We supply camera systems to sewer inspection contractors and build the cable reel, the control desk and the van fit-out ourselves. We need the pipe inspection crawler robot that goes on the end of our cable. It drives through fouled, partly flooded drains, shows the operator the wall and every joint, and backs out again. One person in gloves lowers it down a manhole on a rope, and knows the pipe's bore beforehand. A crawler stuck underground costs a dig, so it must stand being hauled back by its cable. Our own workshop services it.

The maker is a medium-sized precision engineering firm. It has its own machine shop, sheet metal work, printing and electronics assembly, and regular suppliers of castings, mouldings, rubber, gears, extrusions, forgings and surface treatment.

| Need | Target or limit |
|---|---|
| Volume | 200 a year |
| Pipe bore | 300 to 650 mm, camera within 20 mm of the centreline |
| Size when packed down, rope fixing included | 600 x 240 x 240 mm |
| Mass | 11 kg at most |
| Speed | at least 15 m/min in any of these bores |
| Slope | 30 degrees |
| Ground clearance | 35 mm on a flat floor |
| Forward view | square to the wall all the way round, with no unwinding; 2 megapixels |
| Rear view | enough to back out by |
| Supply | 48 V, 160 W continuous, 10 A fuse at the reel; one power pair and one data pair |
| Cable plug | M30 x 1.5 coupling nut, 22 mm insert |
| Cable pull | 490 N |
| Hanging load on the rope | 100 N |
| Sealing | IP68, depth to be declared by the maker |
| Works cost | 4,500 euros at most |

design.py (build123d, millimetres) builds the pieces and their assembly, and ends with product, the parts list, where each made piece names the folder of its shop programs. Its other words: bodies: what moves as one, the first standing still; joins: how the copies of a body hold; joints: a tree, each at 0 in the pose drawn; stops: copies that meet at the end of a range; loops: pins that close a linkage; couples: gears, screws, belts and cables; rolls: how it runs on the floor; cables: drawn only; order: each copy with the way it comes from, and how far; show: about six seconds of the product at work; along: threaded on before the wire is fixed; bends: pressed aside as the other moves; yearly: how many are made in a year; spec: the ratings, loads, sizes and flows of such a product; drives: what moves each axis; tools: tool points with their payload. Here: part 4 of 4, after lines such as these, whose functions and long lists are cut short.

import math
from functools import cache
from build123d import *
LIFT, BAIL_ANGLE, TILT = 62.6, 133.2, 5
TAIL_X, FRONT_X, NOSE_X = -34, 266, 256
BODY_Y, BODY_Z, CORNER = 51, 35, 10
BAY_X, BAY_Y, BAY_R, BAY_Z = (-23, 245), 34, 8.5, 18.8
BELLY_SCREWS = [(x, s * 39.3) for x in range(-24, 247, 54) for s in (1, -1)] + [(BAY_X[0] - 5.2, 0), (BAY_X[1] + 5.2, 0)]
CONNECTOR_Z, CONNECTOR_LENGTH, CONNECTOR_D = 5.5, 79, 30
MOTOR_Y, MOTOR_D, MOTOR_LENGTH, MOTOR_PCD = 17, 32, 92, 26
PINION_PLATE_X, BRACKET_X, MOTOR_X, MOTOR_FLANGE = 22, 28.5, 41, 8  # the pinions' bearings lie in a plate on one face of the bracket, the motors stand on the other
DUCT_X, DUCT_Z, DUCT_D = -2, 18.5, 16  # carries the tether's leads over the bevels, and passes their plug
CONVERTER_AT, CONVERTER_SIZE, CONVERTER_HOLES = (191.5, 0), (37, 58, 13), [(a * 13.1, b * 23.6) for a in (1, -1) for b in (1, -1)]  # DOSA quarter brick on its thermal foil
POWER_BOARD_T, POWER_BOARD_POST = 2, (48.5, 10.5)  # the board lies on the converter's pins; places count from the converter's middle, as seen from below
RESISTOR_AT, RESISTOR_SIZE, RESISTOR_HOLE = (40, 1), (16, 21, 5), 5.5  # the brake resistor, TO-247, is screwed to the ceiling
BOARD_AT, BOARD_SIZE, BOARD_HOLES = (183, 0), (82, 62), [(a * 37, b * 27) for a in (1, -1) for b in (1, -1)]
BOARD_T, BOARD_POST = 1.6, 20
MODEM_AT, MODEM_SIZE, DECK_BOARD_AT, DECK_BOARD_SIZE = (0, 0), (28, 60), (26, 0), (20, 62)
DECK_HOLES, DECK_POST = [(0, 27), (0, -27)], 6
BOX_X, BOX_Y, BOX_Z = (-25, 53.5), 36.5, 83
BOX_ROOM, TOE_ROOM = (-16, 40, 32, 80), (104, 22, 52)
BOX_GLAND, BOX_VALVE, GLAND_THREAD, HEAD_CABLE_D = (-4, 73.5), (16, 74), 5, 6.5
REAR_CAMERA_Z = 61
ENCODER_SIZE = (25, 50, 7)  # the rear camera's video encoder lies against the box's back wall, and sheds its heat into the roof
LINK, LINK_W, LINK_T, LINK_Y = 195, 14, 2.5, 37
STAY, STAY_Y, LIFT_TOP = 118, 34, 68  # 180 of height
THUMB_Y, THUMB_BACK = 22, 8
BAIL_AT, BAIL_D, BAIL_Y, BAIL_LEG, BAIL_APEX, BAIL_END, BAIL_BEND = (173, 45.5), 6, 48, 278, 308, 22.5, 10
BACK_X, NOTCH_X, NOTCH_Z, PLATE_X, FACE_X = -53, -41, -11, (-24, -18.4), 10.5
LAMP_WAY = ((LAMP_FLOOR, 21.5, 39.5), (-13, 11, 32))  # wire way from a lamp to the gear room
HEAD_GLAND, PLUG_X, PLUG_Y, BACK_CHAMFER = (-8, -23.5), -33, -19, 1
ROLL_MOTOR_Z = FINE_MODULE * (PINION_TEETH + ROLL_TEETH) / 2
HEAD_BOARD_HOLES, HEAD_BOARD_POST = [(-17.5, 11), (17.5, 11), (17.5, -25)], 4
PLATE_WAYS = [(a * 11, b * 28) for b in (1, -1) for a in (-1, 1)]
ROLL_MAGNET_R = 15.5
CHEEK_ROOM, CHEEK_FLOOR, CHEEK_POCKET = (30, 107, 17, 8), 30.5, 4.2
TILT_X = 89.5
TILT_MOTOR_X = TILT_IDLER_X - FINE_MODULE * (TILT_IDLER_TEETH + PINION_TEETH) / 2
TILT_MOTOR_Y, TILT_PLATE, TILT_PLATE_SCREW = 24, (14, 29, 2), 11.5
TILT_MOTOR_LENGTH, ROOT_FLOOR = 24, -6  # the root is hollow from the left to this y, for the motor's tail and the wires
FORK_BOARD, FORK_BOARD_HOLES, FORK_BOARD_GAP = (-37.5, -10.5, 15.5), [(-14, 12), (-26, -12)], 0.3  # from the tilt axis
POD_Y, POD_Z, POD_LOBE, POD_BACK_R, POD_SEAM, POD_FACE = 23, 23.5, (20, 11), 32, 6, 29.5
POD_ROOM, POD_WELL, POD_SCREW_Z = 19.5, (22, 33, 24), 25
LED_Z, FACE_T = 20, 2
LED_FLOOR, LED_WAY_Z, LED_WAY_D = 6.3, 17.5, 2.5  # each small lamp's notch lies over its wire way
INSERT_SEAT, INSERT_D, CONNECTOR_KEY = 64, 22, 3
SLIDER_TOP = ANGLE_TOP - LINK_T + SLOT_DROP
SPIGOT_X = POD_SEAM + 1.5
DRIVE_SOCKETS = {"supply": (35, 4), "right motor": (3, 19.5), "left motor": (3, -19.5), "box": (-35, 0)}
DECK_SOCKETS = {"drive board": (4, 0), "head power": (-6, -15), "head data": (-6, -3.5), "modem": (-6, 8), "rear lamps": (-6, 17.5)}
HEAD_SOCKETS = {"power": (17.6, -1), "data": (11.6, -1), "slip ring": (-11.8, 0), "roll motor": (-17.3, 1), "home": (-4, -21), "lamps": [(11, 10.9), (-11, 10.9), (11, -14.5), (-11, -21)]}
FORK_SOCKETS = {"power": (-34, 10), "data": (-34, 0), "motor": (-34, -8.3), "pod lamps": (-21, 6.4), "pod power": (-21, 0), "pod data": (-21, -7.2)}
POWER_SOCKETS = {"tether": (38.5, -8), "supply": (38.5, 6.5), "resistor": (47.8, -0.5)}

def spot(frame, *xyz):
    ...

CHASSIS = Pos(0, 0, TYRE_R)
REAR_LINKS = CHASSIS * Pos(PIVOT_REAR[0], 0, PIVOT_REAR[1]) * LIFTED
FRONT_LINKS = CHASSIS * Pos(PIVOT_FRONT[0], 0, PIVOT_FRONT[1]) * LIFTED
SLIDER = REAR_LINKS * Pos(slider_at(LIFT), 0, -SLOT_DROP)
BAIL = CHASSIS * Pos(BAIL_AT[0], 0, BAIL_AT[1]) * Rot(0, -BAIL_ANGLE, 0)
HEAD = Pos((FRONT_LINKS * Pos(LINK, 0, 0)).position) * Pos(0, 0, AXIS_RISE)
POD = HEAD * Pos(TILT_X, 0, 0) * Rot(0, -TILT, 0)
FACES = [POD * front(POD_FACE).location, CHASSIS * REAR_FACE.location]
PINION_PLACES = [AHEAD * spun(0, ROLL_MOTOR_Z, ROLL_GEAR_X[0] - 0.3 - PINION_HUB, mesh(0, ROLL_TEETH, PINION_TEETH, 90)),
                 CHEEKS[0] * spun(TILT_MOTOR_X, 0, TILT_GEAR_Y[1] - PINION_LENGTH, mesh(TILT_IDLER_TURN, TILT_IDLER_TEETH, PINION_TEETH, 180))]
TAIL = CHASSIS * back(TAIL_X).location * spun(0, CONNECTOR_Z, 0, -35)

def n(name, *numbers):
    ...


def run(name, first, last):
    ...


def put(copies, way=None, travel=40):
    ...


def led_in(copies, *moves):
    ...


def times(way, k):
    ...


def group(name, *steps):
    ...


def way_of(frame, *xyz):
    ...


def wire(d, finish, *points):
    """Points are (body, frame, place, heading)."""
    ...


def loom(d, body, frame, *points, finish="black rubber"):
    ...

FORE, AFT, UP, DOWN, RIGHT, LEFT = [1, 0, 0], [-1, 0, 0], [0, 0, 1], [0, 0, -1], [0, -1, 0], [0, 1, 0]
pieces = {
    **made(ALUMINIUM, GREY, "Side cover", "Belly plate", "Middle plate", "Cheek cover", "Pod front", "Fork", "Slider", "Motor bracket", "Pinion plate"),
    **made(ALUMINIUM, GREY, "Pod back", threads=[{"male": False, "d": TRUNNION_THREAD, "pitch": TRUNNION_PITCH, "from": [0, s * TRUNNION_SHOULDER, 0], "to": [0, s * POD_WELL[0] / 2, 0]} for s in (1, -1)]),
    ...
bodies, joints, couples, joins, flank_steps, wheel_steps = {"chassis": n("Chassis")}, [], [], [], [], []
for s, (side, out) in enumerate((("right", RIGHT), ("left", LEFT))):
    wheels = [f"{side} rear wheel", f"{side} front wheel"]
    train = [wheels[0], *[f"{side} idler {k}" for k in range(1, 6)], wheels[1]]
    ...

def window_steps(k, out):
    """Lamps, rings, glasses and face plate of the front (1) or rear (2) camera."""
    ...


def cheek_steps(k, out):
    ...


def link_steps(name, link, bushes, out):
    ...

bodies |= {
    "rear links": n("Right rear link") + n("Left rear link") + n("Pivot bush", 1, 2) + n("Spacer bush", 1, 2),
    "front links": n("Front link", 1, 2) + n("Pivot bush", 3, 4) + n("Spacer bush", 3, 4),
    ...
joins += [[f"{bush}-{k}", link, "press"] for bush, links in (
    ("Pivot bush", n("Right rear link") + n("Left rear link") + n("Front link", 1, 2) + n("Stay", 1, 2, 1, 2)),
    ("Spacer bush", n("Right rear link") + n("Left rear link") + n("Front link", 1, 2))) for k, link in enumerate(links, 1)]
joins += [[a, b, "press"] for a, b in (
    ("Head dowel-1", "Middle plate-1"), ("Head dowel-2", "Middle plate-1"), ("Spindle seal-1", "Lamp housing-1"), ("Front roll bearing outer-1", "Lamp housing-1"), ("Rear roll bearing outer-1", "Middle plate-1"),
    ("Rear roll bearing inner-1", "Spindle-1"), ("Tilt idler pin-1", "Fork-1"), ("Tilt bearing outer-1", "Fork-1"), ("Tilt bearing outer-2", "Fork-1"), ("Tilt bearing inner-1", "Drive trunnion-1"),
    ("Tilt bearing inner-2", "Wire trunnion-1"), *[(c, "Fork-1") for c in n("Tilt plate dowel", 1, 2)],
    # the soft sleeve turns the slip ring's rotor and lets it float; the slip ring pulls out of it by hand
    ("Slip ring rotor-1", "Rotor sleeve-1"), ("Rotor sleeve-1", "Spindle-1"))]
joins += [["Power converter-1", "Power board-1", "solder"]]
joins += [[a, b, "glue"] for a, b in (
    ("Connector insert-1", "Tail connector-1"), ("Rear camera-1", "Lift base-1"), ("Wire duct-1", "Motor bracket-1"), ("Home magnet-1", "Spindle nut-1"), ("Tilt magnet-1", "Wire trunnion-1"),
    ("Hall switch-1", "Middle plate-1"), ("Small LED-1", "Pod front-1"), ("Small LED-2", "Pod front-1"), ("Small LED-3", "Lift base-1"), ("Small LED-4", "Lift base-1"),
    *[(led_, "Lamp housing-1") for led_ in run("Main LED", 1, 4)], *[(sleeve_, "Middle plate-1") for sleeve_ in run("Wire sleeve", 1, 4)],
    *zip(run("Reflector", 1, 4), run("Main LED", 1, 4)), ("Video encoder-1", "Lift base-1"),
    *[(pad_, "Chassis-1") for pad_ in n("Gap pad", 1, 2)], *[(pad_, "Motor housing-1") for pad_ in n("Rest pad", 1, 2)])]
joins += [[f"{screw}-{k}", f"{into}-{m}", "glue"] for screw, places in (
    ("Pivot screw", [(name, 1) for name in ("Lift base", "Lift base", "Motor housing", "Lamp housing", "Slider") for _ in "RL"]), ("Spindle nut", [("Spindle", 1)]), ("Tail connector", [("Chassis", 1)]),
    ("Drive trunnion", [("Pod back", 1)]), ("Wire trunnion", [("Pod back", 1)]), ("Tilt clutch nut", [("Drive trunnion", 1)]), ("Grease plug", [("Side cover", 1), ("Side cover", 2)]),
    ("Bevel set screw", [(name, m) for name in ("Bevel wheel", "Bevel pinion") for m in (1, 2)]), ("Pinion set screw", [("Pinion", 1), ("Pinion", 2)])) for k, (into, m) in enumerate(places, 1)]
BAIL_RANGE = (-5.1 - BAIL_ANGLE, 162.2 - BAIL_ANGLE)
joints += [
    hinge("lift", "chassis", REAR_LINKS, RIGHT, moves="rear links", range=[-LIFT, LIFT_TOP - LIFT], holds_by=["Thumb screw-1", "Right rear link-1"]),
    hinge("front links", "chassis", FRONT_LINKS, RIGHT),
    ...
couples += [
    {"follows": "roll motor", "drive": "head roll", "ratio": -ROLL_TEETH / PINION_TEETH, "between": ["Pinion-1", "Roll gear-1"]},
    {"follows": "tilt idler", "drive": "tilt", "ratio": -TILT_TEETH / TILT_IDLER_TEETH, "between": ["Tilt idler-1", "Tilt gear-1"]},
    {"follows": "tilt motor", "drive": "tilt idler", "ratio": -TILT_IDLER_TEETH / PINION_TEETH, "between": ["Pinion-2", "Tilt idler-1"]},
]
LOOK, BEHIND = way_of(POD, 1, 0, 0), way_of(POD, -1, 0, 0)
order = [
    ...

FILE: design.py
    group("belly", put(n("Belly plate")), put(n("Belly ring"), UP, 10)), put(["@belly"], DOWN, 20), put(run("Belly screw", 1, len(BELLY_SCREWS)), DOWN, 20),
    # the head cable comes with its glands and plugs; these pass the glands' holes, and are plugged into the deck board before the base is lowered
    group("base", put(n("Lift base")), put(n("Video encoder"), DOWN, 50), put(n("Rear camera"), AFT, 30), *window_steps(2, AFT), put(n("Cable gland") + n("Filling valve"), FORE, 15), put(n("Base ring"), DOWN, 10)),
    put(["@base"], UP, 30), put(run("Base screw", 1, 5), UP, 20),
    group("head",
          put(n("Lamp housing")), put(n("Front roll bearing outer") + n("Front roll bearing inner"), AFT), put(n("Spindle seal"), FORE, 15),
          *[put(run(name, 1, 4), FORE, 20) for name in ("Main LED", "Reflector", "Lamp ring", "Lamp glass", "Lamp bezel")],
          group("fork",
                put(n("Fork")), *[put(parts, out, 15) for k, out in ((1, RIGHT), (2, LEFT)) for parts in (n("Trunnion seal", k), n("Seal washer", k), n("Tilt bearing outer", k) + n("Tilt bearing inner", k))],
                put(n("Tilt idler pin") + n("Tilt plate dowel", 1, 2), RIGHT, 20),
                group("pod", put(n("Pod back")), put(n("Front camera"), LOOK, 15), put(run("Camera screw", 1, 4), LOOK, 15), put(n("Pod gasket"), LOOK, 30),
                      group("pod front", put(n("Pod front")), *window_steps(1, LOOK)), put(["@pod front"], LOOK, 30), put(n("Pod screw", 1, 2), BEHIND, 40)),
                # the pod's three plugs are parked in its left bore while it slides in, and are then drawn out through the bearing
                put(["@pod"], FORE, 70),
                group("drive trunnion", put(n("Drive trunnion")), put(n("Trunnion ring", 1), LEFT, 12),
                      *[put(n(name), RIGHT, 10) for name in ("Friction washer", "Tilt gear", "Tilt clutch spring", "Tilt clutch nut")]),
                put(["@drive trunnion"], RIGHT, 25),
                # trunnion, box spanner and magnet go over the leads in turn
                group("wire trunnion", put(n("Wire trunnion")), put(n("Trunnion ring", 2), RIGHT, 12)), put(["@wire trunnion"], LEFT, 25), put(n("Tilt magnet"), LEFT, 10),
                group("tilt drive", put(n("Tilt motor plate")), put(n("Tilt motor") + n("Tilt motor shaft"), LEFT, 20), put(n("Tilt motor screw", 1, 2), RIGHT, 15), put(n("Pinion", 2), RIGHT, 15),
                      put(n("Pinion set screw", 2), way_of(PINION_PLACES[1], 0, 1, 0), 6)),
                put(["@tilt drive"], RIGHT, 50), put(n("Tilt plate screw", 1, 2), RIGHT, 20), put(n("Tilt idler"), RIGHT, 15), *cheek_steps(1, RIGHT),
                put(n("Fork board washer", 1, 2), LEFT, 10), put(n("Fork board"), LEFT, 10), put(n("Fork board screw", 1, 2), LEFT, 15),
                put(n("Spindle ring"), AFT, 10), put(n("Spindle"), AFT, 15), put(run("Spindle screw", 1, 4), AFT, 50), put(n("Rotor sleeve"), AFT, 15)),
          put(["@fork"], FORE, 45), put(n("Roll gear"), AFT, 30), put(n("Roll clutch spring"), AFT, 20),
          group("nut", put(n("Spindle nut")), put(n("Home magnet"), AFT, 10)), put(["@nut"], AFT, 20), put(n("Front gasket"), AFT, 20),
          group("plate", put(n("Middle plate")), put(n("Rear roll bearing outer") + n("Rear roll bearing inner"), FORE, 15), put(n("Head dowel", 1, 2) + n("Hall switch") + run("Wire sleeve", 1, 4), FORE, 20),
                put(n("Roll motor") + n("Roll motor shaft"), AFT, 25), put(n("Roll motor screw", 1, 2), FORE, 15), put(n("Pinion"), FORE, 15), put(n("Pinion set screw"), way_of(PINION_PLACES[0], 0, 1, 0), 6)),
          put(["@plate"], AFT, 25), put(n("Slip ring stator") + n("Slip ring rotor"), AFT, 25), put(n("Slip ring screw", 1, 2) + run("Board spacer", 1, 3), AFT, 25),
          # the rotor's two plugs come out in the left cheek, which is closed once they are in the fork board
          *cheek_steps(2, LEFT),
          put(n("Head board"), AFT, 45), put(run("Head board screw", 1, 3), AFT, 25), put(n("Back gasket"), AFT, 50),
          group("housing", put(n("Motor housing")), put(n("Cap ring"), AFT, 10), put(n("Motor cap") + n("Cable gland", 2) + n("Filling valve", 2), AFT, 20), put(n("Test plug") + n("Rest pad", 1, 2), DOWN, 10)),
          put(["@housing"], AFT, 50), put(run("Head screw", 1, 4), AFT, 50)),
    *link_steps("right stay", "Stay-1", n("Pivot bush", 5, 7), RIGHT), *link_steps("left stay", "Stay-2", n("Pivot bush", 6, 8), LEFT),
    *link_steps("right front link", "Front link-1", ["Pivot bush-3", "Spacer bush-3"], RIGHT), *link_steps("left front link", "Front link-2", ["Pivot bush-4", "Spacer bush-4"], LEFT),
    put(n("Pivot screw", 3), RIGHT, 20), put(n("Pivot screw", 4), LEFT, 20), put(n("Slider"), way_of(SLIDER, 0, 0, 1)),
    *link_steps("right rear link", "Right rear link-1", ["Pivot bush-1", "Spacer bush-1"], RIGHT), *link_steps("left rear link", "Left rear link-1", ["Pivot bush-2", "Spacer bush-2"], LEFT),
    put(n("Pivot spacer", 1), RIGHT, 10), put(n("Pivot spacer", 2), LEFT, 10), put(n("Pivot screw", 1, 9), RIGHT, 20), put(n("Pivot screw", 2, 10), LEFT, 20),
    put(n("Thumb screw", 1, 2, 3), way_of(SLIDER, 0, 0, 1), 20), put(["@head"], FORE, 90), put(n("Pivot screw", 5, 7), RIGHT, 20), put(n("Pivot screw", 6, 8), LEFT, 20),
    group("bail", put(n("Bail")), *[put(n(name, k), out, 18) for k, out in ((1, LEFT), (2, RIGHT)) for name in ("Bail bracket", "Disc spring", "Bail nut")]),
    led_in(["@bail"], (0, 0, 60), (380, 0, 0)), put(run("Bail bracket screw", 1, 4), UP, 15),
    *wheel_steps,
]


def cores(lead, count=2, apart=(0, 0.9, 0)):
    """A lead's cores side by side: supply, return and signal."""
    return [{**lead, "finish": finish, "through": [[body, [round(v + (k - (count - 1) / 2) * a, 3) for v, a in zip(at, apart)], way] for body, at, way in lead["through"]]}
            for k, finish in enumerate((RED, BLACK, BLUE)[:count])]


def inside(d, finish, *points):
    return loom(d, "chassis", CHASSIS, *points, finish=finish)


def in_head(d, finish, *points):
    return loom(d, "head", HEAD, *points, finish=finish)


def drive_socket(name, ahead=0, aside=0):
    x, y = DRIVE_SOCKETS[name]
    return (BOARD_AT[0] + x + ahead, aside - y, BAY_Z - BOARD_POST - BOARD_T - 11)


def power_socket(name, ahead=0, aside=0):
    x, y = POWER_SOCKETS[name]
    return (CONVERTER_AT[0] + x + ahead, aside - y, BAY_Z - CONVERTER_SIZE[2] - POWER_BOARD_T - 11)


def deck_socket(name, height=6):
    x, y = DECK_SOCKETS[name]
    return (DECK_BOARD_AT[0] + x, DECK_BOARD_AT[1] + y, BODY_Z + DECK_POST + BOARD_T + height)


def head_socket(place):
    """The way into a socket: from behind where the housing is deep, from below in its shallow foot."""
    x, y, z = PLATE_X[0] - HEAD_BOARD_POST - BOARD_T, -place[0], place[1]
    return ((x - 5.5, y, z), FORE) if z > NOTCH_Z else ((x - 1.6, y, z - 2.5), UP)


def fork_socket(name, way):
    """A side-entry socket's mouth, which looks this way along x."""
    x, y = FORK_SOCKETS[name]
    return (TILT_X + x + 2.5 * way, CHEEK_FLOOR + FORK_BOARD_GAP + BOARD_T + 1.3, -y)


def rear_lamp(side, pad_):
    """From a pad on the lamp's front, through its notch and wire way."""
    y, z = side * LED_WAY_Z, REAR_CAMERA_Z
    return [((BOX_X[0] + LED_PAD, y, z + 1.2 * pad_), (0.95, 0, -0.3 * pad_)), ((BOX_X[0] + LED_FLOOR + 3, y, z + 0.45 * pad_), FORE)]


def pod_lamp(side, pad_):
    """The same in the pod."""
    z = side * LED_WAY_Z
    return [((POD_FACE - LED_PAD, 1.2 * pad_, z), (-0.95, -0.3 * pad_, 0)), ((POD_FACE - LED_FLOOR - 3, 0.45 * pad_, z), AFT)]


def backward(points):
    return [(at, times(heading, -1)) for at, heading in reversed(points)]


def lamp_lead(way, socket_):
    """From a lamp through its wire way and the middle plate."""
    (y, z), (start, end) = way, [Vector(x, math.copysign(a, way[0]), math.copysign(b, way[1])) for x, a, b in LAMP_WAY]
    heading, y = tuple((end - start).normalized()), 1.06 * y
    bend = [((-35, y, z - 1), (-0.9, 0, -0.4)), ((-41, y, 16), DOWN)] if z > 0 else [((-27.5, y, z), AFT)]
    return cores(in_head(0.8, RED, (tuple(start), heading), (tuple(start + (end - start) * 0.72), heading), ((-21, y, 1.02 * z), AFT), *bend, head_socket(socket_)))


def rotor_lead(finish, z, name):
    """From the slip ring through the spindle and the fork's root."""
    end = fork_socket(name, -1)
    return loom(1.6, "fork", HEAD, ((ROTOR_X, 0, z), FORE), ((28, 1, z), FORE), ((36, 9, z), LEFT), ((38, 24, (z + end[2]) / 2), LEFT), ((47, *end[1:]), FORE), (end, FORE), finish=finish)


def pod_lead(d, finish, z, name, *onward):
    """From the fork board over the ring magnet and through the hollow trunnion into the pod's well."""
    start = fork_socket(name, 1)
    gather = ((TILT_X - 12, 34.9, (start[2] + z) / 2), tuple(Vector(10, 0, z - start[2]).normalized()))
    return wire(d, finish, *[("fork", HEAD, *q) for q in ((start, FORE), gather, ((TILT_X - 4, 34.9, z), FORE), ((TILT_X, 31, z), RIGHT))],
                *[("pod", POD, *q) for q in (((0, POD_WELL[0] / 2, z), RIGHT), *onward)])


def pod_lamp_lead(finish, s):
    """Under the camera board and round its edge."""
    return pod_lead(0.8, finish, 1.5 * s, "pod lamps", ((0, 2.5, 8 * s), (0.2, -0.4, 0.9 * s)), ((5, 0.45, 14.8 * s), (0.7, 0, 0.7 * s)), ((11, 0.45, LED_WAY_Z * s), FORE), *backward(pod_lamp(s, 1)))


RED, BLUE, BLACK = "red plastic", "blue plastic", "black rubber"
INSERT_X, MODEM_TOP, GLAND_X = TAIL_X - INSERT_SEAT + 6, BODY_Z + DECK_POST + BOARD_T + 8, BOX_ROOM[1] - 2
ENCODER_Z = BOX_ROOM[3] - ENCODER_SIZE[2]
ROTOR_X, STATOR_X, LED_PAD = PLATE_X[0] + 9, PLATE_X[0] - 17, LED_FLOOR - 2
RESISTOR_LEGS = (CONVERTER_AT[0] + RESISTOR_AT[0], RESISTOR_SIZE[1] - RESISTOR_HOLE - RESISTOR_AT[1] + 3, BAY_Z - 2.5)

# Supply rails, at their peaks
#   48 V 6.9 A   from the reel, through its 10 A fuse and latching stop button (which so cuts every drive), the tether and the keyed tail connector to the power board's J1;
#                there a 10 A fuse, a reverse guard, a 51 V surge clamp and 164 uF stand before the converter's pins
#   24 V 12.9 A  of the converter's 16.7 A: 2 x 5.3 A for the wheel motors at their drivers' limit, 1.8 A for the lamps, 0.5 A for the rest; power board J2, 15 A fuse on the drive board.
#                What the wheels feed back, braked or hauled, the chopper turns into heat from 26.6 V on; it needs neither tether nor controller. The regulators on this rail are rated 36 V
#   24 V 0.6 A   on through a 1 A fuse, the deck board and the orange cable to the head board; each lamp string has a 1 A fuse of its own
#   12 V 0.5 A   from a step-down converter on the drive board and one on the head board: modem, video encoder and rear camera; roll and tilt motors and front camera
#   5 V 0.03 A   from a regulator on the drive board: the wheel motors' Hall sensors
#   3.3 V 0.1 A  from a regulator on the drive, head and fork boards: controllers, sensors, line drivers, roll encoder
# Loads
#   wheel motors, 5 A peak, with Hall sensors   drive board U6, U7; motor cables on J2, J3; they brake by shorting their phases
#   brake resistor, 3.9 A, 100 W                power board Q2; lead on J3; the tyres slip before they feed back more, up to 1.4 m/s
#   four main lamps, two strings of 0.72 A      drive board U9, U10; deck loom, orange cable, head board J5 to J8; dimmed when the head's sensor reads over 55 C
#   rear lamps 0.33 A, modem, rear camera       drive board U11 and 12 V; deck loom, deck board J4, J5
# video encoder 0.1 A                         12 V and Ethernet by one lead from the modem
#   roll motor, limited to 0.28 A, with encoder head board U5; lead on J3; its home switch on J4
#   tilt motor, limited to 0.18 A               head board U6; J2, slip ring, fork board J3; the fork board's U2 reads the pod's angle outright
#   pod lamps 0.33 A, front camera              head board U7 and 12 V; J2, slip ring, fork board J6 and J4, hollow trunnion
#   video                                       front camera, fork board, slip ring, head board, orange cable, deck board, modem, data pair of the tether
# Hull and head are each charged to 0.3 bar through their own valve; a pressure sensor on the drive board and one on the head board, both corrected for temperature, report a leak in either room
cables = [
    # long enough that it reaches the lift's top stop with bends of three diameters
    wire(HEAD_CABLE_D, "#f26a12 plastic", ("chassis", CHASSIS, (GLAND_X, *BOX_GLAND), FORE), ("chassis", CHASSIS, (BOX_X[1] + 19, *BOX_GLAND), FORE), ("chassis", CHASSIS, (96, -9, 82), (0.72, -0.2, 0.69)),
         ("chassis", CHASSIS, (106.5, -12, 114), UP), ("rear links", REAR_LINKS, (110, -2, -3.5), (0.89, 0, 0.46)), ("head", HEAD, (NOTCH_X - 34, -6.5, -31), (0.62, -0.1, 0.78)),
         ("head", HEAD, (NOTCH_X - 19, *HEAD_GLAND), FORE), ("head", HEAD, (NOTCH_X + GLAND_THREAD, *HEAD_GLAND), FORE)),
    # tether: power pair and data pair, through the duct over the bevels
    inside(3.5, RED, ((INSERT_X, 1.5, CONNECTOR_Z), FORE), ((-36, 1.5, 9), FORE), ((DUCT_X, 1.5, DUCT_Z - 0.5), FORE), ((MOTOR_X + 2, 1.5, DUCT_Z - 0.5), FORE), ((80, 0, 9), FORE), ((129, 0, 9), FORE),
           ((140, 12, 7), (0, 0.95, -0.3)), ((138.5, 24, -4), (0, 0.45, -0.9)), ((153, 31, -16), FORE), ((217, 31, -17), FORE), ((229.5, 20, -18.5), (0.1, -1, 0)), (power_socket("tether", 0, 1), UP)),
    inside(2.5, BLUE, ((INSERT_X, -2, CONNECTOR_Z), FORE), ((-36, -2, 9), FORE), ((DUCT_X, -2, DUCT_Z), FORE), ((58, -2, DUCT_Z), FORE), ((73, -8, 31), UP), ((62, -9, 45), AFT), ((44, -18, 47.5), AFT),
           ((35, -23, 55), (-0.8, -0.2, 0.5)), ((15, -22, 62), AFT), ((6, -17, MODEM_TOP), DOWN)),
    # brake resistor, the 24 V lead's two poles, motor cables, deck loom
    *[inside(1.3, finish, ((RESISTOR_LEGS[0] + 5 * s, *RESISTOR_LEGS[1:]), LEFT), ((240.6 + 0.8 * s, 24 - s, 10), DOWN), ((240.6 + 0.8 * s, 19, -10), (0, -0.5, -0.85)), ((240 + 0.8 * s, 8, -19 - s), RIGHT),
             (power_socket("resistor", 0, -0.4 - 1.5 * s), UP)) for finish, s in ((RED, 1), (BLACK, -1))],
    *[inside(2, finish, (power_socket("supply", x, y), DOWN), ((230 + x, y - 6, -18), DOWN), ((224 + x, y - 5, -24), AFT), ((218 + x, y - 4, -18), UP), (drive_socket("supply", x, y), UP))
      for finish, x, y in ((RED, -1.9, 0), (BLACK, 1.1, -3))],
    *[inside(3.4, BLACK, ((MOTOR_X + MOTOR_LENGTH, y, -13.5), (0.6, 0, -0.8)), ((158, y, -24), FORE), ((x - 10.5, y, -24), FORE), ((x, y, z), UP)) for x, y, z in map(drive_socket, ("right motor", "left motor"))],
    inside(3.6, BLACK, (deck_socket("drive board", 11), UP), ((32.5, 9, 64), (0.3, 0.95, 0)), ((36.5, 18, 54), (0.3, 0, -0.95)), ((47, 14, 45), (0.85, -0.5, 0)), ((65, 3, 43), FORE), ((76, 0, 31), DOWN),
           ((88, 0, 15), FORE), ((124, 0, 15), FORE), ((137.5, 0, 2), DOWN), ((130, 0, -14), (-0.3, 0, -0.95)), ((138, 0, -24.5), FORE), (drive_socket("box"), UP)),
    # rear box: the head cable's two plugs, modem, video encoder
    *[inside(2.2, finish, ((GLAND_X, BOX_GLAND[0] + y, BOX_GLAND[1]), AFT), ((30, BOX_GLAND[0] + y, BOX_GLAND[1]), AFT), (deck_socket(name), DOWN))
      for finish, y, name in ((BLACK, -1.5, "head power"), (BLUE, 1.5, "head data"))],
    inside(2, BLACK, (deck_socket("modem"), UP), ((14, 8, 58), AFT), ((8, 8, MODEM_TOP), DOWN)),
    inside(2, BLUE, ((BOX_X[0] + 21, 0, REAR_CAMERA_Z), FORE), ((0, 0, REAR_CAMERA_Z), FORE), ((8, 0, MODEM_TOP), DOWN)),
    inside(1.2, BLACK, ((BOX_X[0] + 21, 0, REAR_CAMERA_Z + 3), FORE), ((2.5, 0, ENCODER_Z), UP)),
    inside(2, BLUE, ((7, -8, ENCODER_Z), DOWN), ((8, -8, MODEM_TOP), DOWN)),
    # rear lamps in series: a core from each to the deck board, and a link over the camera
    inside(0.8, RED, *rear_lamp(1, -1), ((8, 15, 65), FORE), (deck_socket("rear lamps"), DOWN)),
    inside(0.8, BLACK, *rear_lamp(-1, -1), ((5, 0, 67), LEFT), ((16, 15, 62), (0.7, 0.3, -0.65)), (deck_socket("rear lamps"), DOWN)),
    inside(0.8, BLUE, *rear_lamp(1, 1), ((-7, 0, REAR_CAMERA_Z + 10), RIGHT), *backward(rear_lamp(-1, 1))),
    # roll housing: the head cable's two plugs, slip ring, the roll motor's flat lead, home switch, lamps
    *[in_head(1.3, finish, ((NOTCH_X + GLAND_THREAD, y, HEAD_GLAND[1]), FORE), ((-33.5, y, -19), UP), ((-35.5, y - 3, -7.5), (-0.5, -0.3, 0.8)), ((-43, -HEAD_SOCKETS[name][0], -3.5), (-0.3, 0, 0.95)),
              ((-40, -HEAD_SOCKETS[name][0], 1), (0.95, 0, -0.3)), head_socket(HEAD_SOCKETS[name])) for finish, y, name in ((BLACK, -9.5, "power"), (BLUE, -6.5, "data"))],
    in_head(1.3, BLACK, ((STATOR_X, 3, 0), AFT), ((-45.5, 7.4, 0), LEFT), ((STATOR_X, 11.8, 0), FORE), head_socket(HEAD_SOCKETS["slip ring"])),
    in_head(0.7, BLACK, ((-64, 4, ROLL_MOTOR_Z), AFT), ((-66.3, 6.3, ROLL_MOTOR_Z), LEFT), ((-64, 8.5, ROLL_MOTOR_Z), FORE), ((-47.5, 8.5, ROLL_MOTOR_Z), FORE), ((-44.5, 17.3, 8), DOWN),
            head_socket(HEAD_SOCKETS["roll motor"])),
    *cores(in_head(0.5, BLACK, ((-17.6, 0, -ROLL_MAGNET_R - 1.5), DOWN), ((-15, 5.5, -25), (0, 0.8, -0.6)), ((-19, 10, -27.2), AFT), ((-25.5, 9.8, -27.2), AFT), ((-29.5, 6, -27.5), (-0.5, -0.85, 0)),
                   head_socket(HEAD_SOCKETS["home"])), 3, (0, 0.5, 0.2)),
    *[core for way, place in zip(PLATE_WAYS, HEAD_SOCKETS["lamps"]) for core in lamp_lead(way, place)],
    # fork: the slip ring's two plugs, tilt motor, the pod's three plugs, and its lamps in series, with a link round the lens
    rotor_lead(BLACK, -1.5, "power"), rotor_lead(BLUE, 1.5, "data"),
    *cores(loom(0.8, "fork", HEAD, ((TILT_MOTOR_X, TILT_MOTOR_LENGTH - TILT_MOTOR_Y, 3), LEFT), ((TILT_MOTOR_X, 26, 7), LEFT), (fork_socket("motor", -1), FORE)), 2, (0, 0, 0.9)),
    *[pod_lead(0.9, finish, z, name, ((SPIGOT_X, 4, z), FORE)) for finish, z, name in ((BLACK, -0.5, "pod power"), (BLUE, 0.5, "pod data"))],
    pod_lamp_lead(RED, 1), pod_lamp_lead(BLACK, -1),
    loom(0.8, "pod", POD, *pod_lamp(1, -1), ((14, -7, 14), (0, -0.75, -0.65)), ((14, -13, 0), DOWN), ((14, -7, -14), (0, 0.75, -0.65)), *backward(pod_lamp(-1, -1)), finish=BLUE),
]

product = {
    "name": "Pipe inspection crawler",
    "yearly": 200,
    "pieces": pieces,
    "bodies": bodies,
    "joins": joins,
    "joints": joints,
    "couples": couples,
    "loops": [{"between": ["front links", "head"], "at": spot(FRONT_LINKS, LINK, 0, 0), "axis": RIGHT},
              *[{"type": "slot", "between": ["rear links", "slider"], "at": spot(SLIDER, *at), "axis": RIGHT, "along": way_of(SLIDER, 1, 0, 0)} for at in ((0, 0, 0), (-THUMB_BACK, 0, SLIDER_TOP))]],
    "stops": [{"joint": "lift", "at": at, "between": [pin, "Right rear link-1"]} for at, pin in ((-LIFT, "Pivot screw-9"), (LIFT_TOP - LIFT, "Thumb screw-1"))]
    + [{"joint": "bail", "at": at, "between": ["Bail-1", other]} for at, other in zip(BAIL_RANGE, ("Chassis-1", "Pivot screw-1"))],
    "drives": [*[{"joint": f"{side} rear wheel", "by": n("Drive motor", k) + n("Drive motor shaft", k), "rated": 5.6, "peak": 11, "speed": 330} for k, side in ((1, "right"), (2, "left"))],
               {"joint": "head roll", "by": ["Roll motor-1", "Roll motor shaft-1"], "rated": 0.7, "peak": 1.4, "speed": 30},
               {"joint": "tilt", "by": ["Tilt motor-1", "Tilt motor shaft-1"], "rated": 0.36, "peak": 0.7, "speed": 28}],
    "tools": [{"on": "Face plate-1", "at": spot(FACES[0], 0, 0, FACE_T), "payload_kg": 0}],
    "rolls": {"along": FORE, "wheels": [[f"{side} {end} wheel", f"Tyre-{2 * s + k + 1}"] for s, side in enumerate(("right", "left")) for k, end in enumerate(("rear", "front"))]},
    "bends": [[pad_, "Chassis-1"] for pad_ in n("Rest pad", 1, 2)],
    "cables": cables,
    "order": order,
    "show": [{"move": {"lift": -LIFT + 4, "tilt": -TILT}, "seconds": 1}, {"light": True, "seconds": 0.3}, {"move": {"roll": 300}, "seconds": 1.5}, {"move": {"lift": 0}, "seconds": 1},
             {"move": {"tilt": 80}, "seconds": 0.8}, {"move": {"head roll": 360}, "seconds": 2, "steady": True}, {"move": {"tilt": -TILT}, "seconds": 0.8}],
    "spec": {"grams": 9800, "size": [None, 212, None], "volts": 48, "watts": 160, "ip": 68, "mates": [["Tail connector-1", "M30x1.5"]],
             "loads": [{"on": "Tail connector-1", "newtons": 490, "way": AFT, "at": spot(TAIL, 0, 0, 70)},  # the tether's rated pull
                       {"on": "Bail-1", "newtons": 100, "way": way_of(BAIL, 1, 0, 0), "at": spot(BAIL, BAIL_APEX - 2, 0, 0)}]},  # hanging from the rope
}
